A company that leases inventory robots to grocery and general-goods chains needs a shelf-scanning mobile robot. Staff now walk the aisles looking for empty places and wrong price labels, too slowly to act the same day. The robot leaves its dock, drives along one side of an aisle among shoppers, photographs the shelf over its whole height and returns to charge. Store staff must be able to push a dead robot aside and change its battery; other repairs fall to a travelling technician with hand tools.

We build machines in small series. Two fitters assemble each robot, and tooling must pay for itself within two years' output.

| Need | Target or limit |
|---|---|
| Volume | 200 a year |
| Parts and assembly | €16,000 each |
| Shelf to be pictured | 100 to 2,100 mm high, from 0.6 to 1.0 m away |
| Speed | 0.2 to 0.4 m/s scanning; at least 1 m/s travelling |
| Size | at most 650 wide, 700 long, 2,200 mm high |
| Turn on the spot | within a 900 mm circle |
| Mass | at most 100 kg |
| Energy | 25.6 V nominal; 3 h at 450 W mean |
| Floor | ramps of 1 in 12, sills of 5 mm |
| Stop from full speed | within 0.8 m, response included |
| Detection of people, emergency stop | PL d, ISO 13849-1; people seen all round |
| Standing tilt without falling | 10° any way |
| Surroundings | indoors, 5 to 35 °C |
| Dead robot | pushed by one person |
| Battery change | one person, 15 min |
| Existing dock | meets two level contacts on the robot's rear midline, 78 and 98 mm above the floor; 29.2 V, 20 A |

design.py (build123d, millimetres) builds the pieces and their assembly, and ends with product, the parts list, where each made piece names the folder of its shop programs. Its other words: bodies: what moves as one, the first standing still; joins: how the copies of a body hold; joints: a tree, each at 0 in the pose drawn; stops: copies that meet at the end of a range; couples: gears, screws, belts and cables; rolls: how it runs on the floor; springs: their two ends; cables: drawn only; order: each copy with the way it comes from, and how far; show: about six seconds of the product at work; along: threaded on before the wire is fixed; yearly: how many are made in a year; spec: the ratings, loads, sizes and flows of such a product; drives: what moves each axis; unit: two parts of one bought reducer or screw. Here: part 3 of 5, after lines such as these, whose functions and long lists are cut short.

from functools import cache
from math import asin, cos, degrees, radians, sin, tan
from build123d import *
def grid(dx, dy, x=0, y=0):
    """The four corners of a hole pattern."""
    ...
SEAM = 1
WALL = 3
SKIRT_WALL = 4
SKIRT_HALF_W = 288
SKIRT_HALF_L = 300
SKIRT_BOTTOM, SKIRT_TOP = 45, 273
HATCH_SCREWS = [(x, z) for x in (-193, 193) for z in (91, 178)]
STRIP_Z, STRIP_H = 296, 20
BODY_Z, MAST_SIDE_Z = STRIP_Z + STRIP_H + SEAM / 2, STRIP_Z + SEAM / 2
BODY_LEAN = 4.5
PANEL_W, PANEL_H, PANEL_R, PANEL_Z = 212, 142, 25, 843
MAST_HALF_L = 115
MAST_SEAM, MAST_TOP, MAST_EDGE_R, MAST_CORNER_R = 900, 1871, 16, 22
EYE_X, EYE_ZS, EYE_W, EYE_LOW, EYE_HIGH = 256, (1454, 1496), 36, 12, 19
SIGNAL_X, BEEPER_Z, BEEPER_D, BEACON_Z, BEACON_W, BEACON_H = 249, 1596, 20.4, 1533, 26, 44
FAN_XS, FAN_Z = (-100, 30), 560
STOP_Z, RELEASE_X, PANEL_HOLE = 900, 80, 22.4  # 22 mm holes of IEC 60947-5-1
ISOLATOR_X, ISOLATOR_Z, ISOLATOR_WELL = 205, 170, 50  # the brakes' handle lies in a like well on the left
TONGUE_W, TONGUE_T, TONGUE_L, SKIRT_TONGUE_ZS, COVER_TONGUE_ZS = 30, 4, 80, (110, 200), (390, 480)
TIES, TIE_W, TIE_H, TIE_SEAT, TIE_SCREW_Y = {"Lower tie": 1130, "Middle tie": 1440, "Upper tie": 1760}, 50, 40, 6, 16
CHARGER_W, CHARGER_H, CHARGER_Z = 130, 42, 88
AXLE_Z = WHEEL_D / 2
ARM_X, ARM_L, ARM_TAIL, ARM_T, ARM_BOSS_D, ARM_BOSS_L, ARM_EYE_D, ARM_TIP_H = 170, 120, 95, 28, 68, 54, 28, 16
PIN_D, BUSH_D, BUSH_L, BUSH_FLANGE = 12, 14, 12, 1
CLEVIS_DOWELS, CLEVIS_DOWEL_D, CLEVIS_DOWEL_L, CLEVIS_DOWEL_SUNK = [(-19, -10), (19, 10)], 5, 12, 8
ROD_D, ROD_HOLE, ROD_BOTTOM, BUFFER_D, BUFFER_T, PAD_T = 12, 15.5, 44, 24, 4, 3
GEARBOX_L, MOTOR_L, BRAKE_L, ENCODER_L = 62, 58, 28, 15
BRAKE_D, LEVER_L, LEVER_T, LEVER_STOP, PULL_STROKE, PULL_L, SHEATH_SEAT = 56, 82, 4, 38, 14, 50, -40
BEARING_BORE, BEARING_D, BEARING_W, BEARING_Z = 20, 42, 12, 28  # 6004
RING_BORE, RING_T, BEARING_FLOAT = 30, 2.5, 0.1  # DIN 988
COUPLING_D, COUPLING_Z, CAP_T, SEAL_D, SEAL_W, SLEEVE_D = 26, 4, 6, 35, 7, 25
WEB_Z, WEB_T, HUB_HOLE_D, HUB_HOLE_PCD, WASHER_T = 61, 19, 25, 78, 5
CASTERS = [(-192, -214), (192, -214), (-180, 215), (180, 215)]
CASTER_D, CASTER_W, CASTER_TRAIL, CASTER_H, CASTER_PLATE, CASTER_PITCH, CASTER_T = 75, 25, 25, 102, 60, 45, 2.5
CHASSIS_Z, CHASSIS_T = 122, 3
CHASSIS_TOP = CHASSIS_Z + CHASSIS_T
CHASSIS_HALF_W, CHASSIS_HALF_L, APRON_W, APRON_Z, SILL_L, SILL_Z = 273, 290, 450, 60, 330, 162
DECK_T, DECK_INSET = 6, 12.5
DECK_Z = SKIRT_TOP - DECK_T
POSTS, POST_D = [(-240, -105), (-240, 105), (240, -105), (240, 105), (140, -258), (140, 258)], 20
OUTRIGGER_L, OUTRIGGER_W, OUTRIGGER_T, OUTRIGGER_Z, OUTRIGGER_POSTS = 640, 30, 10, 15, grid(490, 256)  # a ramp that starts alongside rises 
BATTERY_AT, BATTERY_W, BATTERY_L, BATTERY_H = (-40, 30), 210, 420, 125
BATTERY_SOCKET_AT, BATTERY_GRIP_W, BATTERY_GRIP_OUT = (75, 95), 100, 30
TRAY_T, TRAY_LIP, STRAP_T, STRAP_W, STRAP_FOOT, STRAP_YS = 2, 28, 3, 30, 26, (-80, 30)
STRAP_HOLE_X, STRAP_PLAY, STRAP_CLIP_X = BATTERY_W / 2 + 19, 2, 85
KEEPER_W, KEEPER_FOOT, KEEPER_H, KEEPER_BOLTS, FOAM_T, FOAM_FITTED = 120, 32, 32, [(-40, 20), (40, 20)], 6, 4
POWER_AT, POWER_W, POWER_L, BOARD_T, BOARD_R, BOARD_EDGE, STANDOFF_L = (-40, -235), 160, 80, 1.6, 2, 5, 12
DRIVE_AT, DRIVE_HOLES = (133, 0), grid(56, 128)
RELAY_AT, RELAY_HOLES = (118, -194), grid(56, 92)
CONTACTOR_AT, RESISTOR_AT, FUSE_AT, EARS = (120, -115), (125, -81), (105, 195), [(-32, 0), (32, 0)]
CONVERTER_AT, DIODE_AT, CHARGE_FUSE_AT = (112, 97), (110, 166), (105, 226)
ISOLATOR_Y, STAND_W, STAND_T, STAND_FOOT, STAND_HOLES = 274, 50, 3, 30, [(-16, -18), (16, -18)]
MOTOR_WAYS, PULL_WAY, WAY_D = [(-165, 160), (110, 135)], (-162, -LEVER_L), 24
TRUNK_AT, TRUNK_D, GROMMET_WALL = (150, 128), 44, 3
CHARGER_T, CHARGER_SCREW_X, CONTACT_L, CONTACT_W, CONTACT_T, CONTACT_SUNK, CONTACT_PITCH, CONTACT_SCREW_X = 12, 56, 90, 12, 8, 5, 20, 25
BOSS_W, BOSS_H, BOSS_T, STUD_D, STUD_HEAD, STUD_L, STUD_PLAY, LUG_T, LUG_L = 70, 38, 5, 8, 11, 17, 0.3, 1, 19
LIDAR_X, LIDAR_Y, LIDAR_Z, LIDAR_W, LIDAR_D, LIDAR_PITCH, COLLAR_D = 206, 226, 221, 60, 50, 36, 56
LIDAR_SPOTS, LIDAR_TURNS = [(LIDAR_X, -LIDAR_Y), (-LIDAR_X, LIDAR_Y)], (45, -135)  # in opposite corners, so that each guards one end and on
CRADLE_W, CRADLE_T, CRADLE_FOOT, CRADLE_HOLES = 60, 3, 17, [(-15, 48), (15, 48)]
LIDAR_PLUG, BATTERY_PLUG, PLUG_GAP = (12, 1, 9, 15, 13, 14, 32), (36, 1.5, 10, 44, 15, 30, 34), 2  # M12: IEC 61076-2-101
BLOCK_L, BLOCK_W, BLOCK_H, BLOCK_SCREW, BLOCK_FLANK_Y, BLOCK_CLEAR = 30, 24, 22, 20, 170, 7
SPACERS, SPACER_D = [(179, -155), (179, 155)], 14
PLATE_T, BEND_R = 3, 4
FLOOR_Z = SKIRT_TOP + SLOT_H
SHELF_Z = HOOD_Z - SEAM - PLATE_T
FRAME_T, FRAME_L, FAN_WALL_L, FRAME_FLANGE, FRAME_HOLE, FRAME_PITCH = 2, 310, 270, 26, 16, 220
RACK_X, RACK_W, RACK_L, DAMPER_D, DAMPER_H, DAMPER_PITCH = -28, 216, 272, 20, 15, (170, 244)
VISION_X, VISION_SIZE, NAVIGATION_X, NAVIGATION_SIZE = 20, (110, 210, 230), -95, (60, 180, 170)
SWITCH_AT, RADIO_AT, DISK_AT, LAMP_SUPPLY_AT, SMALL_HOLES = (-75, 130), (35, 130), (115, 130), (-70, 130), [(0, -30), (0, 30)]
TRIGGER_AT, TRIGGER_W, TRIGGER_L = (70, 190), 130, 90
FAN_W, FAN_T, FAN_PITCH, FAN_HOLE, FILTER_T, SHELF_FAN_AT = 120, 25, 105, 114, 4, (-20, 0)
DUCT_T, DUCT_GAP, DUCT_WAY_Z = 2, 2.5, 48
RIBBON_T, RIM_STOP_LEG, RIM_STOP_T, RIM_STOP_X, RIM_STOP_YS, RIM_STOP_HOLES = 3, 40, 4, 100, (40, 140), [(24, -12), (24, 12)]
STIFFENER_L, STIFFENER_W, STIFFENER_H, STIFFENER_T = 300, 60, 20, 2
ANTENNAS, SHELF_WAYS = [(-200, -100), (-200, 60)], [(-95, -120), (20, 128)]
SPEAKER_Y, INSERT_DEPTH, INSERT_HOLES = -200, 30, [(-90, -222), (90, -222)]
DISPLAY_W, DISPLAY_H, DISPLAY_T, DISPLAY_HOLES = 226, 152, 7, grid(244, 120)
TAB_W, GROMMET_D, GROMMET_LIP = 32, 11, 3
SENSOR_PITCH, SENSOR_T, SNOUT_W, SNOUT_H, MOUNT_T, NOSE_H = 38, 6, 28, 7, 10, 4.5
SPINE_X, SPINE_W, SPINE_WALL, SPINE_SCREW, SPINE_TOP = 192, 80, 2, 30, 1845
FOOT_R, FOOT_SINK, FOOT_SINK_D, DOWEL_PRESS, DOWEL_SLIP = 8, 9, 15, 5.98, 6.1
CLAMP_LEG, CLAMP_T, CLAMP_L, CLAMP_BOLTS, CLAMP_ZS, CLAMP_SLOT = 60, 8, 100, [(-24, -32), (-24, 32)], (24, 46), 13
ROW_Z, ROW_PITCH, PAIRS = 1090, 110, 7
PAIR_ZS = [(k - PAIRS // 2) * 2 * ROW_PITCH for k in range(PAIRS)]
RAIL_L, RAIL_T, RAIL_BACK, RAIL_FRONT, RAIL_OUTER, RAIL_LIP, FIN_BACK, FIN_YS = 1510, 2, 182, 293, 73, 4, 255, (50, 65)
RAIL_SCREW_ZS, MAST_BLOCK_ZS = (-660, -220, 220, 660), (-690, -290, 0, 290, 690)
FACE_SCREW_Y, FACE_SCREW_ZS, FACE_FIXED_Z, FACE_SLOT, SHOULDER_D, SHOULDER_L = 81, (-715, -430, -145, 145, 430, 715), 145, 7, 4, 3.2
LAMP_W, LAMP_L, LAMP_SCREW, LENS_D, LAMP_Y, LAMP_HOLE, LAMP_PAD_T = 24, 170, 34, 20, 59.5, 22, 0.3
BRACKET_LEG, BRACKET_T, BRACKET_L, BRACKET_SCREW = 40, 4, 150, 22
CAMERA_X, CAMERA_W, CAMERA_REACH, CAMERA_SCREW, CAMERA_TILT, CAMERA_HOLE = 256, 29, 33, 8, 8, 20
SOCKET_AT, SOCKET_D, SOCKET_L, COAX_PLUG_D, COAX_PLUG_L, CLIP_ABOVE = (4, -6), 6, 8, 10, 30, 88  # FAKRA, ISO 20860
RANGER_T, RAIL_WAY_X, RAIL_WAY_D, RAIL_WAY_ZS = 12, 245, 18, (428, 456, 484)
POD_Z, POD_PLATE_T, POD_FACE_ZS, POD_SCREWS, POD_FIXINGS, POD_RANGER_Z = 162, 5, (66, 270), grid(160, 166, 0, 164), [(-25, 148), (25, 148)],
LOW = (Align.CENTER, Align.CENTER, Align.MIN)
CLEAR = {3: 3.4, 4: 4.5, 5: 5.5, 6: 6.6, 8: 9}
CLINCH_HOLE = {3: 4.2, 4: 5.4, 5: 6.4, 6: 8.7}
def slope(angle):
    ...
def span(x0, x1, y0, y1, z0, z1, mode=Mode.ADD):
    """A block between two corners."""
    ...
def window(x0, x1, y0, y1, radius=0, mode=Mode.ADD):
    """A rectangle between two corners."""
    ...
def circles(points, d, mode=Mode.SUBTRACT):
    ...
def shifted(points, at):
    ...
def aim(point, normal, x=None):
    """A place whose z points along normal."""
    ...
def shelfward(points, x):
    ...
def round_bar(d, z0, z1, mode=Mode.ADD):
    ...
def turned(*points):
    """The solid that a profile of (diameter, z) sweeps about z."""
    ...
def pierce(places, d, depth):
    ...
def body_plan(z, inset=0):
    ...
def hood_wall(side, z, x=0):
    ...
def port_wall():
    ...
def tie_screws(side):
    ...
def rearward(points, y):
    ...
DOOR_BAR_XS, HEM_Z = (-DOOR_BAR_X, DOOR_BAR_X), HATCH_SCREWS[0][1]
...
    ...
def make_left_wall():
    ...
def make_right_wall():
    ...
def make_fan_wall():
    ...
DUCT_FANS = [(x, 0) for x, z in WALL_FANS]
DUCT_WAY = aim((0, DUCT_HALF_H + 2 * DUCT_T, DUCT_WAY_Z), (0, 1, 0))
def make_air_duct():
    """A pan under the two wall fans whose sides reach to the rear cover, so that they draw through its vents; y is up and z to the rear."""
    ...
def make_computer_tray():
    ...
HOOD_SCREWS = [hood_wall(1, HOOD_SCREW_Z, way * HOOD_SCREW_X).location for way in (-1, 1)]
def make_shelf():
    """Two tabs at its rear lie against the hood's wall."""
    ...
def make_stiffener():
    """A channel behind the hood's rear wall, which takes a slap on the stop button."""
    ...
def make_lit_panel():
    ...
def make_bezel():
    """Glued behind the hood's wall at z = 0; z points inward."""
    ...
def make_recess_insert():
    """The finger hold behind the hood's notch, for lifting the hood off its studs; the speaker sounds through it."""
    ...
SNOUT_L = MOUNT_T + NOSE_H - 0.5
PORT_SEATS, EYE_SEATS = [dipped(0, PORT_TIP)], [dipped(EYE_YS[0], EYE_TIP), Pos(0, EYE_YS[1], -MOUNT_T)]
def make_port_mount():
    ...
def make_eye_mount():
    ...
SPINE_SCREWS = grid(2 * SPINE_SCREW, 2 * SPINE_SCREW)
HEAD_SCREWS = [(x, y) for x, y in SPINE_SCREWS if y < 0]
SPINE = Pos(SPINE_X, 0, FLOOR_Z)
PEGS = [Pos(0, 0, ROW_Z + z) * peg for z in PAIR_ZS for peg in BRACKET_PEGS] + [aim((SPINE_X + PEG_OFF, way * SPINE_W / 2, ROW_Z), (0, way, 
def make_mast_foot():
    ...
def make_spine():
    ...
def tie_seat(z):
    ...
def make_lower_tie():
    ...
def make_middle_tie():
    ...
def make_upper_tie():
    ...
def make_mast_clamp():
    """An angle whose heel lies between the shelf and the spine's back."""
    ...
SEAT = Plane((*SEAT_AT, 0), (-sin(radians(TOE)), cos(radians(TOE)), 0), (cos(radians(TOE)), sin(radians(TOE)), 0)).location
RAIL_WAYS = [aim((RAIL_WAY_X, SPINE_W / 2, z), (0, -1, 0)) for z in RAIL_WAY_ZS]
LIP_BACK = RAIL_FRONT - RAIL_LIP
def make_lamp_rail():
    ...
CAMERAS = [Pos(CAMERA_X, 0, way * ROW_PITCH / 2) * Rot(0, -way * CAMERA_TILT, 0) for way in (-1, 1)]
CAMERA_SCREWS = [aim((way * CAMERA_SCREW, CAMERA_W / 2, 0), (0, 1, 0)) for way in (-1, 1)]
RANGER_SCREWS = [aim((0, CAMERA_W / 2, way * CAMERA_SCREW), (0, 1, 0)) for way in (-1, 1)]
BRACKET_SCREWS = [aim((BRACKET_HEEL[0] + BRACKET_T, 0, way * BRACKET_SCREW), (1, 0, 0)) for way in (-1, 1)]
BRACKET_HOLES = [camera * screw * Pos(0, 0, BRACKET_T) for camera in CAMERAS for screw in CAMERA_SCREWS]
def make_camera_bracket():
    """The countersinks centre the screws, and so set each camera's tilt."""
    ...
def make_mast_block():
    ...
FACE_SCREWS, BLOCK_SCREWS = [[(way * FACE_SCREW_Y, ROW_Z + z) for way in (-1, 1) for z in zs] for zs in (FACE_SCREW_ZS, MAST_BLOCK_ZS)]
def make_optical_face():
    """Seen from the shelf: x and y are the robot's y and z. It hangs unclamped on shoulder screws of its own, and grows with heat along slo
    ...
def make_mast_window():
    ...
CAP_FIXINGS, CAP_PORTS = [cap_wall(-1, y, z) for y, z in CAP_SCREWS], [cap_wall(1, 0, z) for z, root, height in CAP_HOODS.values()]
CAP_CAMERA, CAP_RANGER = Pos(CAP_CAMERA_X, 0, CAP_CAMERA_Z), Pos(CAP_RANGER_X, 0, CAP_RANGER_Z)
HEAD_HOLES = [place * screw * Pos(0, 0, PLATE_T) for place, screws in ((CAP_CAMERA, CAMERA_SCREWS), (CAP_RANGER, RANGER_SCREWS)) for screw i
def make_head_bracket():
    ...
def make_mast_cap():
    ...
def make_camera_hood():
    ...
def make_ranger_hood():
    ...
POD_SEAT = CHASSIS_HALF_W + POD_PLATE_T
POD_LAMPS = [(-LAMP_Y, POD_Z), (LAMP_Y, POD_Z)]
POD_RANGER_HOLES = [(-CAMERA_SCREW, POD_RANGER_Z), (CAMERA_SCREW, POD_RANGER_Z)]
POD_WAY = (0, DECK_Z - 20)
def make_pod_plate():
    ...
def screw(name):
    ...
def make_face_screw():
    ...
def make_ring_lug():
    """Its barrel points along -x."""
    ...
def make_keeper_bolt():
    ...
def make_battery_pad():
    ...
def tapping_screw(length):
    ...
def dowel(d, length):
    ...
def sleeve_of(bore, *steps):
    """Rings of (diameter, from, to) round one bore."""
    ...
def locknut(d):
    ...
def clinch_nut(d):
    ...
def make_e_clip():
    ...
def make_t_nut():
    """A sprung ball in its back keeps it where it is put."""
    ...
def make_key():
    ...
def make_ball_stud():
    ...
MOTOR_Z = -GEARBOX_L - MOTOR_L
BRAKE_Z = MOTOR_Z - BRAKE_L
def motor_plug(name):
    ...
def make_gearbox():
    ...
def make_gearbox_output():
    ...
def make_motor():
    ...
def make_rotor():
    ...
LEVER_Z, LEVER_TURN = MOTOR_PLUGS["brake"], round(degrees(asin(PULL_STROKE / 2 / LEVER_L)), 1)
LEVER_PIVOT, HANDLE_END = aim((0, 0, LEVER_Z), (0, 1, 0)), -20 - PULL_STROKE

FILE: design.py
def make_brake():
    """Two trunnions carry its release lever, which swings between two lugs."""
    lifted_z = LEVER_Z - LEVER_T / 2 / cos(radians(LEVER_TURN)) - LEVER_STOP * slope(LEVER_TURN)
    with BuildPart() as brake:
        round_bar(BRAKE_D, BRAKE_Z, MOTOR_Z)
        motor_plug("brake")
        with Locations(LEVER_PIVOT):
            round_bar(4, -BRAKE_D / 2 - 5, BRAKE_D / 2 + 5)
            round_bar(8, -BRAKE_D / 2 - 0.9, BRAKE_D / 2 + 0.9)
        for z, way in ((LEVER_Z + LEVER_T / 2, 1), (lifted_z, -1)):
            span(0, LEVER_STOP, -3, 3, z, z + 3 * way)
        round_bar(8.1, BRAKE_Z, MOTOR_Z, Mode.SUBTRACT)
    return brake.part


def make_brake_lever():
    inner, outer = BRAKE_D / 2 + 1, BRAKE_D / 2 + 5
    with BuildPart() as lever:
        with BuildSketch(Plane.XY.offset(LEVER_Z)):
            Circle(outer)
            window(0, LEVER_L + 6, -5, 5, 2)
            Circle(inner + 0.5, mode=Mode.SUBTRACT)
            window(-outer, 0, -outer, outer, mode=Mode.SUBTRACT)
            circles([(LEVER_L, 0)], 2.5)
        extrude(amount=LEVER_T / 2, both=True)
        with Locations(LEVER_PIVOT):
            round_bar(9, -outer, outer)
            round_bar(9, -inner, inner, Mode.SUBTRACT)
            round_bar(4.1, -outer, outer, Mode.SUBTRACT)
    return lever.part


def make_brake_pull():
    """The handle's collar runs between the two ends of its chamber; the sheath seats in a socket behind it, and only the wire goes through."""
    return turned((5.2, -PULL_L), (16, -PULL_L), (16, -16), (22, -16), (22, 0), (30, 0), (30, 3), (8.1, 3), (8.1, -16), (12, -16), (12, HANDLE_END),
                  (2, HANDLE_END), (2, SHEATH_SEAT), (5.2, SHEATH_SEAT))


def make_brake_handle():
    with BuildPart() as handle:
        round_bar(11, HANDLE_END, -16 - PULL_STROKE)
        round_bar(8, -16 - PULL_STROKE, 19)
        with BuildSketch(Plane.XY.offset(17)):
            SlotOverall(36, 10)
        extrude(amount=7)
        fillet(handle.edges().group_by(Axis.Z)[-1], 2)
    return handle.part


def make_encoder():
    with BuildPart() as encoder:
        round_bar(44, BRAKE_Z - ENCODER_L, BRAKE_Z)
        motor_plug("encoder")
        round_bar(8.2, BRAKE_Z - 11, BRAKE_Z, Mode.SUBTRACT)
    return encoder.part


def make_caster_plate():
    with BuildPart() as plate:
        with BuildSketch(Plane.XY.offset(CASTER_H)):
            RectangleRounded(CASTER_PLATE, CASTER_PLATE, 5)
            circles(grid(CASTER_PITCH, CASTER_PITCH), CLEAR[6])
        extrude(amount=-CASTER_T)
        add(turned((0, 79), (20, 79), (20, 82), (12, 82), (12, 95), (46, 95), (46, CASTER_H - CASTER_T), (0, CASTER_H - CASTER_T)))
    return plate.part


CASTER_AXLE = aim((0, CASTER_TRAIL, CASTER_D / 2), (1, 0, 0))


def make_caster_fork():
    half = CASTER_W / 2
    with BuildPart() as fork:
        with BuildSketch(Plane.YZ):
            Polygon((-15, 86), (CASTER_TRAIL - 9, CASTER_D / 2 - 4), (CASTER_TRAIL + 10, CASTER_D / 2), (15, 86), align=None)
            circles([(CASTER_TRAIL, CASTER_D / 2)], 21, Mode.ADD)
        extrude(amount=half + 3, both=True)
        span(-half - 0.3, half + 0.3, -50, 50, 0, 90, Mode.SUBTRACT)
        add(sleeve_of(12.1, (46, 82.1, 94.9)))
        with Locations(CASTER_AXLE):
            round_bar(10, -half - 4.5, half + 4.5)
    return fork.part


def make_caster_wheel():
    with BuildPart() as wheel:
        Cylinder(CASTER_D / 2, CASTER_W)
        fillet(wheel.edges().filter_by(GeomType.CIRCLE), 6)
        Cylinder(5.05, CASTER_W, mode=Mode.SUBTRACT)
    return wheel.part


def plug_sockets(places, plug):
    """Threaded sockets on a case; each place is where the mouth of the plug's nut comes to lie."""
    d, pitch, length = plug[:3]
    with Locations(*places):
        round_bar(d, -10, length)


def plug_outlet(plug):
    """Where the cable leaves an angled plug; z points along the cable."""
    nut_l, body_d, leg = plug[4:]
    return aim((leg, 0, nut_l + body_d / 2 + 1), (1, 0, 0))


def angled_plug(plug):
    """It goes on along -z, and its cable leaves along x."""
    d, pitch, length, nut_d, nut_l, body_d, leg = plug
    with BuildPart() as part:
        add(turned((d + 1, 0), (nut_d, 0), (nut_d, nut_l), (body_d, nut_l), (body_d, nut_l + body_d), (body_d - 2, nut_l + body_d + 1), (0, nut_l + body_d + 1), (0, length), (d, length), (d, 0.5)))
        with Locations(plug_outlet(plug)):
            round_bar(body_d - 2, -leg, 0)
    return part.part


BATTERY_SOCKET = aim((BATTERY_SOCKET_AT[0], BATTERY_L / 2 + PLUG_GAP, BATTERY_SOCKET_AT[1]), (0, 1, 0))


def make_battery():
    """Its rear face, just behind the door, has its only socket and a handle to draw it out by."""
    with BuildPart() as battery:
        Box(BATTERY_W, BATTERY_L, BATTERY_H, align=LOW)
        fillet(battery.edges(), 4)
        plug_sockets([BATTERY_SOCKET], BATTERY_PLUG)
        with BuildSketch(Plane.XY.offset(BATTERY_H / 2)), Locations((0, BATTERY_L / 2)):
            RectangleRounded(BATTERY_GRIP_W, 2 * BATTERY_GRIP_OUT, 12)
            RectangleRounded(BATTERY_GRIP_W - 12, 2 * BATTERY_GRIP_OUT - 12, 6, mode=Mode.SUBTRACT)
        extrude(amount=5, both=True)
    return battery.part


def eared_unit(w, l, h, holes=EARS, round_body=False):
    """A case on a 3 mm foot, with a terminal strip on top."""
    with BuildPart() as unit:
        with BuildSketch():
            RectangleRounded(2 * max(x for x, y in holes) + 12, 2 * max(y for x, y in holes) + 12, 3)
            circles(holes, CLEAR[4])
        extrude(amount=3)
        with BuildSketch():
            RectangleRounded(w, l, w / 2 - 1 if round_body else 3)
        extrude(amount=h - 5)
        span(6 - w / 2, w / 2 - 6, 6 - l / 2, l / 2 - 6, 0, h)
    return unit.part


DRIVE_SIZE, CONTACTOR_SIZE, RELAY_SIZE, FUSE_SIZE, SPEAKER_SIZE = (68, 116, 30), (46, 46, 56), (68, 80, 56), (50, 26, 24), (52, 50, 26)
CONVERTER_SIZE, DIODE_SIZE, RESISTOR_SIZE = (50, 36, 26), (50, 26, 20), (50, 16, 20)


def make_computer(size):
    """A finned case with its sockets on top."""
    w, l, h = size
    with BuildPart() as case:
        Box(w, l, h - 5, align=LOW)
        span(8 - w / 2, w / 2 - 8, 6 - l / 2, l / 2 - 6, 0, h)
        with BuildSketch(Plane.XY.offset(15)), GridLocations(w, 14, 2, l // 14 - 1):
            Rectangle(14, 7)
        extrude(amount=h - 20, mode=Mode.SUBTRACT)
        pierce([aim((x, y, 0), (0, 0, -1)) for x, y in computer_holes(size)], 4, 9)
    return case.part


SMALL_H = 110


def wall_unit(w, t):
    with BuildPart() as unit:
        Box(w, SMALL_H - 8, t, align=LOW)
        fillet(unit.edges().filter_by(Axis.Y), 3)
        span(6 - w / 2, w / 2 - 6, 0, SMALL_H / 2, 3, t - 3)
        pierce([aim((x, y, 0), (0, 0, -1)) for x, y in SMALL_HOLES], 4, 8)
    return unit.part


def make_lidar():
    """It scans 62 above its base, in the middle of the slot. One socket takes supply, safety outputs and field selection, the other Ethernet."""
    with BuildPart() as lidar:
        with BuildSketch():
            RectangleRounded(LIDAR_W, LIDAR_W, 16)
        extrude(amount=43)
        add(turned((0, 43), (LIDAR_D, 43), (LIDAR_D, 56), (46, 72), (46, 84), (42, 86), (0, 86)))
        plug_sockets(LIDAR_SOCKETS, LIDAR_PLUG)
        pierce([aim((x, y, 0), (0, 0, -1)) for x, y in LIDAR_HOLES], 3, 8)
    return lidar.part


def make_lidar_collar():
    """Grips the scanner's neck, and keeps what is spilt in the slot out of the base."""
    return sleeve_of(LIDAR_D - 0.5, (COLLAR_D + 6, 0, 2), (COLLAR_D, -DECK_T, 0), (COLLAR_D + 2, -DECK_T - 2, -DECK_T))


def make_fan():
    with BuildPart() as fan:
        with BuildSketch():
            RectangleRounded(FAN_W, FAN_W, 6)
            Circle(FAN_HOLE / 2 + 1, mode=Mode.SUBTRACT)
            circles(FAN_HOLES, CLEAR[4])
        extrude(amount=FAN_T)
        round_bar(42, 0, FAN_T - 2)
        span(-FAN_W / 2, FAN_W / 2, -2, 2, 0, 3)
        span(-2, 2, -FAN_W / 2, FAN_W / 2, 0, 3)
        with Locations(*[Rot(0, 0, k * 360 / 7) * Pos(36, 0, 13) * Rot(35, 0, 0) for k in range(7)]):
            Box(36, 24, 1.5)
    return fan.part


def make_fan_filter():
    with BuildPart() as frame:
        with BuildSketch():
            RectangleRounded(FAN_W, FAN_W, 6)
            with GridLocations(24, 24, 4, 4):
                Rectangle(21, 21, mode=Mode.SUBTRACT)
            circles(FAN_HOLES, CLEAR[4])
        extrude(amount=FILTER_T)
    return frame.part


def make_damper():
    with BuildPart() as damper:
        round_bar(DAMPER_D, 0, DAMPER_H)
        pierce([aim((0, 0, 0), (0, 0, -1)), (0, 0, DAMPER_H)], 5, 6)
    return damper.part


def make_antenna():
    return turned((0, -14), (6, -14), (6, 0), (16, 0), (16, 8), (11, 14), (9, 108), (6, 110), (0, 110))


def make_display():
    with BuildPart() as display:
        span(-DISPLAY_W / 2, DISPLAY_W / 2, -DISPLAY_H / 2, DISPLAY_H / 2, 0, DISPLAY_T)
        with BuildSketch(Plane.XY.offset(DISPLAY_T)):
            RectangleRounded(DISPLAY_W + 30, DISPLAY_H - 12, 4)
            circles(DISPLAY_HOLES, 3.2)
        extrude(amount=1.5)
        span(-50, 50, -35, 35, DISPLAY_T, DISPLAY_T + 14)
    return display.part


def make_depth_sensor():
    with BuildPart() as sensor:
        with BuildSketch():
            RectangleRounded(SENSOR_PITCH + 8, 16, 2)
            circles([(-SENSOR_PITCH / 2, 0), (SENSOR_PITCH / 2, 0)], 3.2)
        extrude(amount=-SENSOR_T)
        with BuildSketch():
            SlotOverall(SNOUT_W, SNOUT_H)
        extrude(amount=SNOUT_L)
    return sensor.part


CAMERA_SOCKET = aim((*SOCKET_AT, -CAMERA_W / 2), (0, 0, -1))


def make_camera():
    half = CAMERA_W / 2
    with BuildPart() as camera:
        span(-14, 14, -half, half, -half, half)
        chamfer(camera.edges().filter_by(Axis.X), 1.5)
        with Locations(CAMERA_SOCKET):
            round_bar(SOCKET_D, 0, SOCKET_L)
        with Locations(aim((0, 0, 0), (1, 0, 0))):
            add(turned((0, 14), (12, 14), (12, 19), (16, 19), (16, CAMERA_REACH), (13, CAMERA_REACH), (11, CAMERA_REACH - 1), (0, CAMERA_REACH - 1)))  # M12 x 0.5 lens mount
        pierce(CAMERA_SCREWS, 3, 7)
    return camera.part


def make_camera_plug():
    return turned((SOCKET_D, 0), (COAX_PLUG_D, 0), (COAX_PLUG_D, 20), (5, 22), (5, COAX_PLUG_L), (0, COAX_PLUG_L), (0, SOCKET_L), (SOCKET_D, SOCKET_L))


def make_ranger():
    half = CAMERA_W / 2
    with BuildPart() as ranger:
        span(-RANGER_T / 2, RANGER_T / 2, -half, half, -half, half)
        with Locations(*[aim((RANGER_T / 2, y, 0), (1, 0, 0)) for y in (-5, 5)]):
            round_bar(8, 0, 1)
        pierce(RANGER_SCREWS + [aim((-RANGER_T / 2, y, 0), (-1, 0, 0)) for y, z in POD_RANGER_HOLES], 3, 7)
    return ranger.part


def make_lamp_lens():
    return turned((17.4, 0), (LENS_D, 0), (LENS_D, 9), (LENS_D - 2, 10), (0, 10), (0, 3.5), (17.4, 3.5))


def make_rim_lamp():
    with BuildPart() as tape:
        extrude(rim_band(WALL, RIBBON_T), 5, both=True)
    return tape.part


def make_stop_button():
    return turned((0, -16), (22, -16), (22, 1), (30, 1), (30, 9), (18, 9), (18, 15), (40, 15), (40, 22), (30, 27), (0, 28))


def make_release_button():
    return turned((0, -16), (22, -16), (22, 0), (30, 0), (30, 8), (28, 10), (23, 10), (23, 9), (0, 9))

def contact_block():
    with BuildPart() as block:
        round_bar(32, -12, -WALL - STIFFENER_T)
        span(-20, 20, -16, 16, -48, -12)
        round_bar(22, -18, 0, Mode.SUBTRACT)
    return block.part


def make_isolator():
    with BuildPart() as switch:
        span(-22, 22, -22, 22, -STAND_T - 34, -STAND_T)
        round_bar(22, -STAND_T, 8)
    return switch.part


def make_isolator_knob():
    with BuildPart() as knob:
        round_bar(42, 0, 12)
        with BuildSketch():
            SlotOverall(42, 10, rotation=90)
        extrude(amount=24)
        round_bar(22, 0, 10, Mode.SUBTRACT)
    return knob.part


def make_beeper():
    return turned((0, -17), (20, -17), (20, 0), (25, 0), (25, 1.5), (23, 3), (10, 3), (10, 1.5), (0, 1.5))


def make_beacon():
    with BuildPart() as lamp:
        with BuildSketch():
            SlotOverall(BEACON_H, BEACON_W, rotation=90)
            SlotOverall(BEACON_H - 12, BEACON_W - 12, rotation=90, mode=Mode.SUBTRACT)
        extrude(amount=2.5)
        with BuildSketch():
            SlotOverall(BEACON_H - 4.6, BEACON_W - 4.6, rotation=90)
        extrude(amount=-17)
    return lamp.part


def make_beacon_lens():
    with BuildPart() as lens:
        with BuildSketch():
            SlotOverall(BEACON_H - 12, BEACON_W - 12, rotation=90)
        extrude(amount=4)
        fillet(lens.edges().group_by(Axis.Z)[-1], 1.5)
    return lens.part


def make_cable_clip():
    with BuildPart() as clip:
        span(-9, 9, -9, 9, 0, 2)
        span(-9, 9, -4, 4, 0, 21)
        span(-7, 7, -4, 4, 2, 19, Mode.SUBTRACT)
    return clip.part


def make_trunk_sleeve():
    """Its barb catches under the body floor."""
    d, length = TRUNK_D - 0.4, STRIP_Z - DECK_Z + 2
    return turned((d - 3, 1.5), (d + 6, 1.5), (d + 6, 0), (d, 0), (d, -PLATE_T - 0.3), (TRUNK_D + 1, -PLATE_T - 0.3), (d, -PLATE_T - 4), (d, -length), (d - 3, -length))


def bushing(d, length):
    return sleeve_of(d - 2 * GROMMET_WALL + 2, (d + 6, 0, 1.5), (d, -length, 0))


# ---------------------------------------------------------------- where each copy stands

HERE = Location()
TURNED_OVER = Rot(180, 0, 0)


def up(points, z):
    return [Pos(x, y, z) for x, y in points]


def down(points, z):
    return [Pos(x, y, z) * TURNED_OVER for x, y in points]


def on(frames, places):
    """Each of the places on each of the frames."""
    return [frame * place for frame in frames for place in places]


def lifted(places, z):
    return on(places, [Pos(0, 0, z)])


def behind(places, z):
    """On the far face of what is z thick under the places."""
    return on(places, [Pos(0, 0, -z) * TURNED_OVER])


ARMS = [aim((way * ARM_X, 0, AXLE_Z), (way, 0, 0), (0, -1, 0)) for way in (-1, 1)]
PINS = on(ARMS, [Pos(ARM_L, 0, ARM_T / 2)])
BEARINGS = on(ARMS, up([(0, 0)], BEARING_Z) + up([(0, 0)], BEARING_Z + BEARING_W))
BATTERY_TRAY = Pos(*BATTERY_AT, CHASSIS_TOP)
BATTERY = BATTERY_TRAY * Pos(0, 0, TRAY_T)
CHARGER = aim((0, CHASSIS_HALF_L, CHARGER_Z), (0, 1, 0), (-1, 0, 0))
POWER_BOARD = Pos(*POWER_AT, CHASSIS_Z + STANDOFF_L)
STUD_ENDS = on([CHARGER], down(CONTACT_SCREWS, CONTACT_SEAT - STUD_L))
LUGS = STUD_ENDS[:2]
STUD_WASHERS = lifted(LUGS, LUG_T) + STUD_ENDS[2:]
STRAP_TOP = BATTERY_TRAY * Pos(0, STRAP_YS[1], TRAY_T + BATTERY_H + STRAP_PLAY + STRAP_T)
KEEPER = BATTERY_TRAY * Pos(0, KEEPER_Y, TRAY_T)
ISOLATOR, PULL = [aim((*at, ISOLATOR_Z), (0, 1, 0)) for at in STANDS]
LEFT_WALL, RIGHT_WALL, FAN_WALL = on(FRAME_WALLS, [Plane.XZ.offset(FRAME_T).location])
TRIGGER_BOARD = RIGHT_WALL * Pos(*TRIGGER_AT, STANDOFF_L - FRAME_T)
SHELF_TOP, RACK_Z = SHELF_Z + PLATE_T, STRIP_Z + DAMPER_H
DUCT = FAN_WALL * Pos(0, FAN_Z - STRIP_Z)
FANS = on([DUCT], up(DUCT_FANS, DUCT_T)) + up([SHELF_FAN_AT], SHELF_TOP)
BEZEL = hood_wall(-1, PANEL_Z).location * Pos(0, 0, -WALL) * Rot(0, 180, 0)
STOP = hood_wall(1, STOP_Z).location
RELEASE = STOP * Pos(RELEASE_X, 0)
PORT_MOUNT = port_wall().location * Pos(0, 0.1, -WALL)
EYE_MOUNTS = [aim((EYE_X, way * (MAST_HALF_L - WALL), sum(EYE_ZS) / 2), (0, way, 0), (-way, 0, 0)) for way in (-1, 1)]
DEPTH_SENSORS = on([PORT_MOUNT], PORT_SEATS) + on(EYE_MOUNTS, EYE_SEATS)
BEEPER, BEACON = [aim((SIGNAL_X, -MAST_HALF_L, z), (0, -1, 0)) for z in (BEEPER_Z, BEACON_Z)]
RAILS = [Pos(0, 0, ROW_Z) * TURNED_OVER, Pos(0, 0, ROW_Z)]
LAMP_SEATS = on(RAILS, on([SEAT], up([(0, z) for z in PAIR_ZS], 0))) + shelfward(POD_LAMPS, POD_SEAT)
LAMPS = lifted(LAMP_SEATS, LAMP_PAD_T)
BRACKETS = [Pos(0, 0, ROW_Z + z) for z in PAIR_ZS]
RAIL_SLOTS = on(RAILS, [aim((SPINE_X, SPINE_W / 2, z), (0, 1, 0)) for z in RAIL_SCREW_ZS])
CLAMP = Pos(SPINE_X - SPINE_W / 2, 0, SHELF_TOP)
CLAMP_SLOTS = on([CLAMP], [aim((0, 0, z), (-1, 0, 0)) for z in CLAMP_ZS])
ALL_CAMERAS = on(BRACKETS, CAMERAS) + [CAP_CAMERA]
TIE_SLOTS, BACK_SCREWS = [tie_seat(z) for z in TIES.values()], [screw for pair in zip(tie_screws(-1), tie_screws(1)) for screw in pair]
TONGUES = [place * turn for halves in ([Pos(SKIRT_WALL - SKIRT_HALF_W, 0, z) for z in SKIRT_TONGUE_ZS], [Pos(-body_plan(z, WALL)[0], 0, z) * Rot(0, BODY_LEAN, 0) for z in COVER_TONGUE_ZS])
           for place, turn in zip(halves, (HERE, TURNED_OVER))]
POD_RANGER = Pos(POD_SEAT + RANGER_T / 2, 0, POD_RANGER_Z)
RIM = [Pos(0, 0, STRIP_Z + STRIP_H / 2), Pos(0, 0, STRIP_Z + STRIP_H / 2) * TURNED_OVER]
BLOCK_SEAT = [Pos(BLOCK_SCREW, 0, 0)]
BOARD_POSTS = on([POWER_BOARD], up(POWER_HOLES, 0)) + on([TRIGGER_BOARD], up(TRIGGER_HOLES, 0))

PLACES = {
    "Chassis": [HERE], "Deck": [Pos(0, 0, DECK_Z)], "Post": up(POSTS, CHASSIS_TOP), "Post screw": down(POSTS, CHASSIS_Z) + up(POSTS, SKIRT_TOP),
    "Outrigger post": up(OUTRIGGER_POSTS, OUTRIGGER_Z + OUTRIGGER_T), "Outrigger post screw": up(OUTRIGGER_POSTS, CHASSIS_TOP),
    "Outrigger": up([(0, y) for x, y in OUTRIGGER_POSTS[:2]], OUTRIGGER_Z), "Outrigger screw": down(OUTRIGGER_POSTS, OUTRIGGER_Z),
    "Caster pad": up(CASTERS, CHASSIS_Z), "Caster plate": up(CASTERS, 0), "Caster fork": up(CASTERS, 0), "Caster wheel": on(up(CASTERS, 0), [CASTER_AXLE]),
    "Caster screw": down(CASTER_HOLES, CASTER_H - CASTER_T), "Caster nut": up(CASTER_HOLES, CHASSIS_TOP),
    **dict.fromkeys(("Drive arm", "Axle", "Key", "Wheel hub", "Tyre", "Gearbox", "Gearbox output", "Motor", "Rotor", "Brake", "Brake lever", "Encoder"), ARMS), "Support ring": lifted(ARMS, RING_Z),
    "Bearing inner ring": BEARINGS, "Bearing outer ring": BEARINGS, "Sleeve": lifted(ARMS, WEB_Z - SLEEVE_L), "Bearing cap": lifted(ARMS, ARM_BOSS_L),
    "Lip seal": lifted(ARMS, ARM_BOSS_L + CAP_T - SEAL_W), "Gearbox screw": on(ARMS, up(GEARBOX_HOLES, ARM_BOSS_L + CAP_T)),
    "Wheel washer": lifted(ARMS, WEB_Z + WEB_T), "Wheel nut": lifted(ARMS, WEB_Z + WEB_T + WASHER_T),
    "Pivot bush": on(PINS, [Pos(0, 0, ARM_T / 2), Pos(0, 0, -ARM_T / 2) * TURNED_OVER]), "Pivot pin": PINS, "E-clip": on(PINS, [Pos(0, 0, CLIP_Z), Pos(0, 0, -CLIP_Z) * TURNED_OVER]),
    "Clevis": up(CLEVISES, AXLE_Z), "Clevis dowel": up(CLEVIS_DOWEL_HOLES, CHASSIS_Z - CLEVIS_DOWEL_SUNK), "Clevis screw": up(CLEVIS_HOLES, CHASSIS_TOP),
    "Bump pad": up([(way * (ARM_MID + 4), 0) for way in (-1, 1)], CHASSIS_Z), "Spring": up(RODS, SPRING_Z), "Guide rod": up(RODS, ROD_BOTTOM),
    "Buffer": down(RODS, ROD_BOTTOM + BUFFER_T), "Buffer washer": down(RODS, ROD_BOTTOM), "Rod screw": up(RODS, SKIRT_TOP), "Buffer screw": down(RODS, ROD_BOTTOM - 1.6),
    "Battery tray": [BATTERY_TRAY], "Battery": [BATTERY], "Battery plug": [BATTERY * BATTERY_SOCKET], "Battery strap": on([BATTERY_TRAY], up([(0, y) for y in STRAP_YS], TRAY_T)),
    "Strap screw": on([BATTERY_TRAY], up(STRAP_HOLES, TRAY_T + STRAP_T)), "Battery keeper": [KEEPER], "Battery pad": [KEEPER], "Keeper bolt": on([KEEPER], up(KEEPER_BOLTS, STRAP_T)),
    "Motor drive": up([DRIVE_AT], CHASSIS_TOP), "Contactor": up([CONTACTOR_AT], CHASSIS_TOP), "Safety relay": up([RELAY_AT], CHASSIS_TOP), "Main fuse": up([FUSE_AT], CHASSIS_TOP),
    "Sensor supply": up([CONVERTER_AT], CHASSIS_TOP), "Charge diode": up([DIODE_AT], CHASSIS_TOP), "Charge fuse": up([CHARGE_FUSE_AT], CHASSIS_TOP), "Precharge resistor": up([RESISTOR_AT], CHASSIS_TOP),
    "Unit screw": up(UNIT_HOLES, CHASSIS_TOP + 3) + up(SHELF_NUTS[4:], SHELF_TOP + 3),
    "Power board": [POWER_BOARD], "Trigger board": [TRIGGER_BOARD], "Standoff": lifted(BOARD_POSTS, -STANDOFF_L), "Board screw": lifted(BOARD_POSTS, BOARD_T),
    "Chassis nut M4": down(UNIT_HOLES, CHASSIS_Z),
    "Chassis nut M5": down(shifted(TRAY_HOLES, BATTERY_AT), CHASSIS_Z) + behind(on([CHARGER], up(CHARGER_SCREWS, 0)) + shelfward(POD_FIXINGS, CHASSIS_HALF_W), CHASSIS_T),
    "Cable bushing": up(MOTOR_WAYS, CHASSIS_TOP) + up(SHELF_WAYS, SHELF_TOP) + [DUCT * DUCT_WAY] + shelfward([POD_WAY], POD_SEAT) + up([PULL_WAY], CHASSIS_TOP), "Trunk sleeve": up([TRUNK_AT], STRIP_Z),
    "Hatch bar": [Location((x, -CHASSIS_HALF_L - BAR_T / 2, 0), 180 * (x < 0)) for x in BAR_XS], "Door bar": [Pos(x, CHASSIS_HALF_L + BAR_T / 2, 0) for x in DOOR_BAR_XS],
    "Bar screw": rearward(BAR_FIXINGS, CHASSIS_T - CHASSIS_HALF_L) + behind(rearward(DOOR_BAR_FIXINGS, CHASSIS_HALF_L), CHASSIS_T),
    "Hatch": [HERE], "Hatch screw": [aim((x, -SKIRT_HALF_L, z), (0, -1, 0)) for x, z in HATCH_SCREWS], "Door": [HERE], "Door screw": rearward(HEM_SCREWS + DOOR_SCREWS, SKIRT_HALF_L),
    "Charge block": [CHARGER], "Contact": on([CHARGER], up([(0, -CONTACT_PITCH / 2), (0, CONTACT_PITCH / 2)], CONTACT_SEAT)), "Contact post": on([CHARGER], up(CONTACT_SCREWS, CONTACT_SEAT)),
    "Ring lug": LUGS, "Contact washer": STUD_WASHERS, "Contact screw": lifted(STUD_WASHERS, 1), "Charger screw": on([CHARGER], up(CHARGER_SCREWS, CHARGER_T - 4)),
    "Lidar cradle": LIDARS, "Lidar": LIDARS, "Lidar plug": on(LIDARS, LIDAR_SOCKETS), "Lidar collar": up(LIDAR_SPOTS, SKIRT_TOP), "Cradle screw": down(DECK_THREADS, DECK_Z - CRADLE_T), "Lidar screw": on(LIDARS, down(LIDAR_HOLES, -CRADLE_T)),
    "Front skirt": [HERE], "Rear skirt": [HERE], "Skirt block": SKIRT_BLOCKS, "Skirt insert": on(SKIRT_BLOCKS, BLOCK_SEAT), "Skirt screw": up(screw_spots(SKIRT_BLOCKS), SKIRT_TOP),
    "Isolator stand": up(STANDS, CHASSIS_TOP), "Isolator": [ISOLATOR], "Isolator knob": [ISOLATOR], "Brake pull": [PULL], "Brake handle": [PULL], "Pull nut": behind([PULL], STAND_T), "Seam tongue": TONGUES,
    "Neck bar": NECK_BARS, "Spacer": up(SPACERS, SKIRT_TOP), "Neck screw": up(NECK_HOLES, STRIP_Z), "Deck nut": down(NECK_HOLES, DECK_Z), "Body floor": [Pos(0, 0, FLOOR_Z)],
    "Left wall": FRAME_WALLS[:1], "Right wall": FRAME_WALLS[1:2], "Fan wall": FRAME_WALLS[2:], "Frame screw": down(FRAME_HOLES, FLOOR_Z) + up(FRAME_HOLES, SHELF_TOP),
    "Frame nut": up(FRAME_HOLES, STRIP_Z + FRAME_T) + down(FRAME_HOLES, SHELF_Z - FRAME_T),
    "Computer tray": [Pos(0, 0, RACK_Z)], "Damper": up(DAMPERS, STRIP_Z), "Damper screw": up(DAMPERS, RACK_Z + PLATE_T) + down(DAMPERS, FLOOR_Z),
    "Vision computer": [Pos(VISION_X, 0, RACK_Z + PLATE_T)], "Navigation computer": [Pos(NAVIGATION_X, 0, RACK_Z + PLATE_T)], "Computer screw": down(RACK_HOLES, RACK_Z),
    "Network switch": [LEFT_WALL * Pos(*SWITCH_AT)], "Radio": [LEFT_WALL * Pos(*RADIO_AT)], "Disk": [LEFT_WALL * Pos(*DISK_AT)],
    "Lamp supply": [RIGHT_WALL * Pos(*LAMP_SUPPLY_AT)], "Wall screw": on(on([LEFT_WALL], up(SMALL_UNITS, 0)) + [RIGHT_WALL * Pos(*LAMP_SUPPLY_AT)], down(SMALL_HOLES, -FRAME_T)),
    "Air duct": [DUCT], "Fan": FANS, "Fan filter": lifted(FANS, FAN_T), "Fan screw": on(FANS, up(FAN_HOLES, FAN_T + FILTER_T)), "Fan nut": on(FANS[:2], down(FAN_HOLES, -FRAME_T - DUCT_T)),
    "Shelf": [Pos(0, 0, SHELF_Z)], "Shelf nut": down(SHELF_NUTS, SHELF_Z), "Tab nut": behind(HOOD_SCREWS, WALL + PLATE_T), "Stud grommet": up(screw_spots(HOOD_BLOCKS), SHELF_TOP),
    "Antenna": up(ANTENNAS, SHELF_TOP), "Antenna nut": down(ANTENNAS, SHELF_Z), "Speaker": [Pos(0, SPEAKER_Y, SHELF_TOP)], "Recess insert": [Pos(0, 0, SHELF_TOP)],
    "Rim stop": RIM_STOPS, "Rim screw": down(RIM_HOLES, FLOOR_Z), "Light strip": RIM, "Rim lamp": RIM, "Front cover": [HERE], "Rear cover": [HERE],
    "Cover block": COVER_BLOCKS, "Cover insert": on(COVER_BLOCKS, BLOCK_SEAT), "Cover screw": up(screw_spots(COVER_BLOCKS), SHELF_TOP),
    "Port mount": [PORT_MOUNT], "Eye mount": EYE_MOUNTS, "Depth sensor": DEPTH_SENSORS, "Sensor screw": on(DEPTH_SENSORS, down([(-SENSOR_PITCH / 2, 0), (SENSOR_PITCH / 2, 0)], -SENSOR_T)),
    "Hood": [HERE], "Hood block": HOOD_BLOCKS, "Hood insert": on(HOOD_BLOCKS, BLOCK_SEAT), "Ball stud": on(HOOD_BLOCKS, BLOCK_SEAT), "Hood screw": HOOD_SCREWS,
    "Lit panel": [hood_wall(-1, PANEL_Z).location * Pos(0, 0, -WALL)], "Bezel": [BEZEL], "Display": lifted([BEZEL], WALL), "Display screw": on([BEZEL], up(DISPLAY_HOLES, WALL + DISPLAY_T + 1.5)),
    "Stop button": [STOP], "Stop legend": [STOP], "Stop contacts": [STOP], "Stiffener": behind([STOP], WALL), "Release button": [RELEASE], "Release contacts": [RELEASE],
    "Mast foot": [Pos(SPINE_X, 0, SKIRT_TOP)], "Dowel": up(DOWEL_HOLES, DECK_Z), "Foot bolt": up(FOOT_HOLES, STRIP_Z), "Foot nut": down(FOOT_HOLES, DECK_Z),
    "Spine": [SPINE], "Peg": lifted(PEGS, -SPINE_WALL), "Spine screw": down(shifted(SPINE_SCREWS, (SPINE_X, 0)), SKIRT_TOP + FOOT_SINK),
    "Mast clamp": [CLAMP], "Clamp bolt": up(CLAMP_HOLES, SHELF_TOP + CLAMP_T), "Clamp nut": down(CLAMP_HOLES, SHELF_Z), "Clamp screw": lifted(CLAMP_SLOTS, CLAMP_T),
    "T-nut": RAIL_SLOTS + lifted(on(BRACKETS, BRACKET_SCREWS), -BRACKET_T) + CLAMP_SLOTS + TIE_SLOTS,
    **dict.fromkeys(TIES, [HERE]), "Tie screw": lifted(TIE_SLOTS, TIE_SEAT), "Tie insert": lifted(BACK_SCREWS, -WALL), "Back screw": BACK_SCREWS,
    "Lamp rail": RAILS, "Rail screw": lifted(RAIL_SLOTS, RAIL_T), "Lamp pad": LAMP_SEATS, "Lamp board": LAMPS, "Lamp lens": on(LAMPS, up(SPOTS, BOARD_T)), "Lamp screw": on(LAMPS, up(LAMP_HOLES, BOARD_T)),
    "Rail bushing": on(RAILS[:1], RAIL_WAYS), "Cable clip": [aim((RAIL_WAY_X, -SPINE_W / 2, ROW_Z + z + CLIP_ABOVE), (0, 1, 0)) for z in PAIR_ZS[:-1]],
    "Strap clip": [STRAP_TOP * Location((way * STRAP_CLIP_X, 0, 0), 90) for way in (-1, 1)],
    "Camera bracket": BRACKETS, "Bracket screw": on(BRACKETS, BRACKET_SCREWS), "Camera": ALL_CAMERAS, "Camera plug": on(ALL_CAMERAS, [CAMERA_SOCKET]), "Camera screw": on(BRACKETS, BRACKET_HOLES) + HEAD_HOLES,
    "Ranger": [CAP_RANGER, POD_RANGER], "Head bracket": [HERE], "Head screw": up(shifted(HEAD_SCREWS, (SPINE_X, 0)), SPINE_TOP + PLATE_T),
    "Mast cap": [HERE], "Cap screw": CAP_FIXINGS, "Cap nut": behind(CAP_FIXINGS, WALL + PLATE_T), "Camera hood": CAP_PORTS[:1], "Ranger hood": CAP_PORTS[1:],
    "Mast front": [HERE], "Mast rear": [HERE], "Mast side": [HERE, Pos(0, 0, MAST_SIDE_Z + MAST_SEAM - SEAM) * TURNED_OVER],
    "Mast block": [Pos(0, 0, z) * (TURNED_OVER if y < 0 else HERE) for y, z in BLOCK_SCREWS], "Mast insert": shelfward(BLOCK_SCREWS, LIP_BACK), "Block screw": shelfward(BLOCK_SCREWS, RAIL_FRONT),
    "Beeper": [BEEPER], "Beeper nut": behind([BEEPER], WALL), "Beacon": [BEACON], "Beacon lens": [BEACON],
    "Optical face": shelfward([(0, 0)], RAIL_FRONT), "Face screw": shelfward(FACE_SCREWS, RAIL_FRONT + SHOULDER_L),
    "Mast window": behind(shelfward([(y, ROW_Z) for y in (-LAMP_Y, 0, LAMP_Y)], RAIL_FRONT), 0),
    "Pod plate": shelfward([(0, 0)], CHASSIS_HALF_W), "Sill screw": shelfward(POD_FIXINGS, POD_SEAT), "Ranger screw": behind(shelfward(POD_RANGER_HOLES, CHASSIS_HALF_W), 0),
    "Pod": [HERE], "Pod face": shelfward([(0, 0)], RAIL_FRONT), "Pod window": behind(shelfward(POD_LAMPS, RAIL_FRONT), 0), "Pod screw": shelfward(POD_SCREWS, RAIL_FRONT + WALL),
}


def placed(name, piece):
    return [place * piece for place in PLACES[name]]


def screws(name):
    return placed(name, screw(name))


if __name__ == "__main__":
    assembly = Compound(children=[
        *placed("Chassis", make_chassis()),  # Chassis
        *placed("Deck", make_deck()),  # Deck
        *placed("Post", make_post()),  # Post
        *screws("Post screw"),  # Post screw
        *placed("Outrigger post", make_outrigger_post()),  # Outrigger post
        *screws("Outrigger post screw"),  # Outrigger post screw
        *placed("Outrigger", make_outrigger()),  # Outrigger
        *screws("Outrigger screw"),  # Outrigger screw
        *placed("Caster pad", make_caster_pad()),  # Caster pad
        *placed("Caster plate", make_caster_plate()),  # Caster plate
        *placed("Caster fork", make_caster_fork()),  # Caster fork
        *placed("Caster wheel", make_caster_wheel()),  # Caster wheel
        *screws("Caster screw"),  # Caster screw
        *placed("Caster nut", locknut(6)),  # Caster nut
        *placed("Drive arm", make_drive_arm()),  # Drive arm
        *placed("Axle", make_axle()),  # Axle
        *placed("Key", make_key()),  # Key
        *placed("Wheel hub", make_wheel_hub()),  # Wheel hub
        *placed("Tyre", make_tyre()),  # Tyre
        *placed("Gearbox", make_gearbox()),  # Gearbox
        *placed("Gearbox output", make_gearbox_output()),  # Gearbox output
        *placed("Motor", make_motor()),  # Motor
        *placed("Rotor", make_rotor()),  # Rotor
        *placed("Brake", make_brake()),  # Brake
        *placed("Brake lever", make_brake_lever()),  # Brake lever
        *placed("Encoder", make_encoder()),  # Encoder
        *placed("Support ring", sleeve_of(RING_BORE, (BEARING_D - 0.2, 0, RING_T))),  # Support ring
        *placed("Bearing inner ring", sleeve_of(BEARING_BORE, (27, 0, BEARING_W))),  # Bearing inner ring
        *placed("Bearing outer ring", sleeve_of(27.6, (BEARING_D, 0, BEARING_W))),  # Bearing outer ring
        *placed("Sleeve", make_sleeve()),  # Sleeve
        *placed("Bearing cap", make_bearing_cap()),  # Bearing cap
        *placed("Lip seal", sleeve_of(SLEEVE_D, (SEAL_D, 0, SEAL_W))),  # Lip seal
        *screws("Gearbox screw"),  # Gearbox screw
        *placed("Wheel washer", sleeve_of(13, (35, 0, WASHER_T))),  # Wheel washer
        *placed("Wheel nut", locknut(12)),  # Wheel nut
        *placed("Pivot bush", sleeve_of(PIN_D, (20, 0, BUSH_FLANGE), (BUSH_D, BUSH_FLANGE - BUSH_L, 0))),  # Pivot bush
        *placed("Pivot pin", make_pivot_pin()),  # Pivot pin
        *placed("E-clip", make_e_clip()),  # E-clip
        *placed("Clevis", make_clevis()),  # Clevis
        *placed("Clevis dowel", dowel(CLEVIS_DOWEL_D, CLEVIS_DOWEL_L)),  # Clevis dowel
        *screws("Clevis screw"),  # Clevis screw
        *placed("Bump pad", turned((0, 0), (20, 0), (17.6, -PAD_T), (0, -PAD_T))),  # Bump pad
        *placed("Spring", make_spring()),  # Spring
        *placed("Guide rod", make_guide_rod()),  # Guide rod
        *placed("Buffer", sleeve_of(ROD_D - 0.3, (BUFFER_D, 0, BUFFER_T))),  # Buffer
        *placed("Buffer washer", sleeve_of(6.4, (BUFFER_D, 0, 1.6))),  # Buffer washer
        *screws("Rod screw"),  # Rod screw
        *screws("Buffer screw"),  # Buffer screw
        *placed("Battery tray", make_battery_tray()),  # Battery tray
        *placed("Battery", make_battery()),  # Battery
        *placed("Battery plug", angled_plug(BATTERY_PLUG)),  # Battery plug
        *placed("Battery strap", make_battery_strap()),  # Battery strap
        *screws("Strap screw"),  # Strap screw
        *placed("Battery keeper", make_battery_keeper()),  # Battery keeper
        *placed("Battery pad", make_battery_pad()),  # Battery pad
        *placed("Keeper bolt", make_keeper_bolt()),  # Keeper bolt
        *placed("Motor drive", eared_unit(*DRIVE_SIZE, DRIVE_HOLES)),  # Motor drive
        *placed("Contactor", eared_unit(*CONTACTOR_SIZE, round_body=True)),  # Contactor

        *placed("Precharge resistor", eared_unit(*RESISTOR_SIZE)),  # Precharge resistor
        *placed("Safety relay", eared_unit(*RELAY_SIZE, RELAY_HOLES)),  # Safety relay
        *placed("Main fuse", eared_unit(*FUSE_SIZE)),  # Main fuse
        *placed("Sensor supply", eared_unit(*CONVERTER_SIZE)),  # Sensor supply
        *placed("Charge diode", eared_unit(*DIODE_SIZE)),  # Charge diode
        *placed("Charge fuse", eared_unit(*FUSE_SIZE)),  # Charge fuse
        *screws("Unit screw"),  # Unit screw
        *placed("Power board", make_power_board()),  # Power board
        *placed("Trigger board", make_trigger_board()),  # Trigger board
        *placed("Standoff", sleeve_of(3, (CLINCH_HOLE[3], 0, STANDOFF_L))),  # Standoff
        *screws("Board screw"),  # Board screw
        *placed("Chassis nut M4", clinch_nut(4)),  # Chassis nut M4
        *placed("Chassis nut M5", clinch_nut(5)),  # Chassis nut M5
        *placed("Cable bushing", bushing(WAY_D, PLATE_T + 2)),  # Cable bushing
        *placed("Trunk sleeve", make_trunk_sleeve()),  # Trunk sleeve
        *placed("Hatch bar", make_hatch_bar()),  # Hatch bar
        *screws("Bar screw"),  # Bar screw
        *placed("Hatch", make_hatch()),  # Hatch
        *screws("Hatch screw"),  # Hatch screw
        *placed("Door bar", make_door_bar()),  # Door bar
        *placed("Door", make_door()),  # Door
        *screws("Door screw"),  # Door screw
        *placed("Charge block", make_charge_block()),  # Charge block
        *placed("Contact", make_contact()),  # Contact
        *placed("Contact post", make_contact_post()),  # Contact post
        *placed("Ring lug", make_ring_lug()),  # Ring lug
        *placed("Contact washer", sleeve_of(4.3, (9, 0, 1))),  # Contact washer
        *screws("Contact screw"),  # Contact screw
        *screws("Charger screw"),  # Charger screw
        *placed("Lidar cradle", make_lidar_cradle()),  # Lidar cradle
        *placed("Lidar", make_lidar()),  # Lidar
        *placed("Lidar plug", angled_plug(LIDAR_PLUG)),  # Lidar plug
        *placed("Lidar collar", make_lidar_collar()),  # Lidar collar
        *screws("Cradle screw"),  # Cradle screw
        *screws("Lidar screw"),  # Lidar screw
        *placed("Front skirt", make_front_skirt()),  # Front skirt
        *placed("Rear skirt", make_rear_skirt()),  # Rear skirt
        *placed("Skirt block", make_skirt_block()),  # Skirt block
        *placed("Skirt insert", sleeve_of(5, (6, -9, 0))),  # Skirt insert
        *screws("Skirt screw"),  # Skirt screw
        *placed("Seam tongue", make_seam_tongue()),  # Seam tongue
        *placed("Isolator stand", make_isolator_stand()),  # Isolator stand
        *placed("Isolator", make_isolator()),  # Isolator
        *placed("Isolator knob", make_isolator_knob()),  # Isolator knob
        *placed("Brake pull", make_brake_pull()),  # Brake pull
        *placed("Brake handle", make_brake_handle()),  # Brake handle
        *placed("Pull nut", sleeve_of(22, (30, 0, 5))),  # Pull nut
        *placed("Neck bar", make_neck_bar()),  # Neck bar
        *placed("Spacer", make_spacer()),  # Spacer
        *screws("Neck screw"),  # Neck screw
        *placed("Deck nut", clinch_nut(6)),  # Deck nut
        *placed("Body floor", make_body_floor()),  # Body floor
        *placed("Left wall", make_left_wall()),  # Left wall
        *placed("Right wall", make_right_wall()),  # Right wall
        *placed("Fan wall", make_fan_wall()),  # Fan wall
        *screws("Frame screw"),  # Frame screw
        *placed("Frame nut", clinch_nut(5)),  # Frame nut
        *placed("Computer tray", make_computer_tray()),  # Computer tray
        *placed("Damper", make_damper()),  # Damper
        *screws("Damper screw"),  # Damper screw
        *placed("Vision computer", make_computer(VISION_SIZE)),  # Vision computer
        *placed("Navigation computer", make_computer(NAVIGATION_SIZE)),  # Navigation computer
        *screws("Computer screw"),  # Computer screw
        *placed("Network switch", wall_unit(120, 26)),  # Network switch
        *placed("Radio", wall_unit(70, 22)),  # Radio
        *placed("Disk", wall_unit(70, 16)),  # Disk
        *placed("Lamp supply", wall_unit(120, 32)),  # Lamp supply
        *screws("Wall screw"),  # Wall screw
        *placed("Air duct", make_air_duct()),  # Air duct
        *placed("Fan", make_fan()),  # Fan
        *placed("Fan filter", make_fan_filter()),  # Fan filter
        *screws("Fan screw"),  # Fan screw
        *placed("Fan nut", clinch_nut(4)),  # Fan nut
        *placed("Shelf", make_shelf()),  # Shelf
        *placed("Shelf nut", clinch_nut(4)),  # Shelf nut
        *placed("Tab nut", clinch_nut(5)),  # Tab nut
        *placed("Stud grommet", sleeve_of(6.6, (18, 0, GROMMET_LIP), (GROMMET_D, -PLATE_T - 1, 0))),  # Stud grommet
        *placed("Antenna", make_antenna()),  # Antenna
        *placed("Antenna nut", locknut(6)),  # Antenna nut
        *placed("Speaker", eared_unit(*SPEAKER_SIZE)),  # Speaker
        *placed("Recess insert", make_recess_insert()),  # Recess insert
        *placed("Rim stop", make_rim_stop()),  # Rim stop
        *screws("Rim screw"),  # Rim screw
        *placed("Light strip", make_light_strip()),  # Light strip
        *placed("Rim lamp", make_rim_lamp()),  # Rim lamp
        *placed("Front cover", make_front_cover()),  # Front cover
        *placed("Rear cover", make_rear_cover()),  # Rear cover
        *placed("Cover block", make_cover_block()),  # Cover block
        *placed("Cover insert", sleeve_of(5, (6, -9, 0))),  # Cover insert
        *screws("Cover screw"),  # Cover screw
        *placed("Port mount", make_port_mount()),  # Port mount
        *placed("Eye mount", make_eye_mount()),  # Eye mount
        *placed("Depth sensor", make_depth_sensor()),  # Depth sensor
        *placed("Sensor screw", tapping_screw(13)),  # Sensor screw
        *placed("Hood", make_hood()),  # Hood
        *placed("Hood block", make_hood_block()),  # Hood block
        *placed("Hood insert", sleeve_of(5, (6, -9, 0))),  # Hood insert
        *placed("Ball stud", make_ball_stud()),  # Ball stud
        *screws("Hood screw"),  # Hood screw
        *placed("Lit panel", make_lit_panel()),  # Lit panel
        *placed("Bezel", make_bezel()),  # Bezel
        *placed("Display", make_display()),  # Display
        *placed("Display screw", tapping_screw(9.5)),  # Display screw
        *placed("Stop button", make_stop_button()),  # Stop button
        *placed("Stop legend", sleeve_of(PANEL_HOLE, (60, 0, 1))),  # Stop legend
        *placed("Stop contacts", contact_block()),  # Stop contacts
        *placed("Stiffener", make_stiffener()),  # Stiffener
        *placed("Release button", make_release_button()),  # Release button
        *placed("Release contacts", contact_block()),  # Release contacts
        *placed("Mast foot", make_mast_foot()),  # Mast foot
        *placed("Dowel", dowel(6, 16)),  # Dowel
        *screws("Foot bolt"),  # Foot bolt
        *placed("Foot nut", locknut(8)),  # Foot nut
        *placed("Spine", make_spine()),  # Spine
        *screws("Spine screw"),  # Spine screw
        *placed("Peg", dowel(3, 6)),  # Peg
        *placed("Mast clamp", make_mast_clamp()),  # Mast clamp
        *screws("Clamp bolt"),  # Clamp bolt
        *placed("Clamp nut", locknut(8)),  # Clamp nut
        *screws("Clamp screw"),  # Clamp screw
        *placed("T-nut", make_t_nut()),  # T-nut
        *placed("Lower tie", make_lower_tie()),  # Lower tie
        *placed("Middle tie", make_middle_tie()),  # Middle tie
        *placed("Upper tie", make_upper_tie()),  # Upper tie
        *placed("Tie insert", sleeve_of(4, (5, -8, 0))),  # Tie insert
        *screws("Tie screw"),  # Tie screw
        *screws("Back screw"),  # Back screw
        *placed("Lamp rail", make_lamp_rail()),  # Lamp rail
        *screws("Rail screw"),  # Rail screw
        *placed("Lamp pad", make_lamp_pad()),  # Lamp pad
        *placed("Lamp board", make_lamp_board()),  # Lamp board
        *placed("Lamp lens", make_lamp_lens()),  # Lamp lens
        *screws("Lamp screw"),  # Lamp screw
        *placed("Rail bushing", bushing(RAIL_WAY_D, RAIL_T + 2)),  # Rail bushing
        *placed("Cable clip", make_cable_clip()),  # Cable clip
        *placed("Strap clip", make_cable_clip()),  # Strap clip
        *placed("Camera bracket", make_camera_bracket()),  # Camera bracket
        *screws("Bracket screw"),  # Bracket screw
        *placed("Camera", make_camera()),  # Camera
        *placed("Camera plug", make_camera_plug()),  # Camera plug
        *screws("Camera screw"),  # Camera screw
        *placed("Ranger", make_ranger()),  # Ranger
        *placed("Head bracket", make_head_bracket()),  # Head bracket
        *screws("Head screw"),  # Head screw
        *placed("Mast cap", make_mast_cap()),  # Mast cap
        *screws("Cap screw"),  # Cap screw
        *placed("Cap nut", clinch_nut(4)),  # Cap nut
        *placed("Camera hood", make_camera_hood()),  # Camera hood
        *placed("Ranger hood", make_ranger_hood()),  # Ranger hood
        *placed("Mast front", make_mast_front()),  # Mast front
        *placed("Mast rear", make_mast_rear()),  # Mast rear
        *placed("Mast side", make_mast_side()),  # Mast side
        *placed("Mast block", make_mast_block()),  # Mast block
        *placed("Mast insert", sleeve_of(4, (5, -8, 0))),  # Mast insert
        *screws("Block screw"),  # Block screw
        *placed("Beeper", make_beeper()),  # Beeper
        *placed("Beeper nut", sleeve_of(20, (27, 0, 4))),  # Beeper nut
        *placed("Beacon", make_beacon()),  # Beacon
        *placed("Beacon lens", make_beacon_lens()),  # Beacon lens
        *placed("Optical face", make_optical_face()),  # Optical face
        *placed("Face screw", make_face_screw()),  # Face screw
        *placed("Mast window", make_mast_window()),  # Mast window
        *placed("Pod plate", make_pod_plate()),  # Pod plate
        *screws("Sill screw"),  # Sill screw
        *screws("Ranger screw"),  # Ranger screw
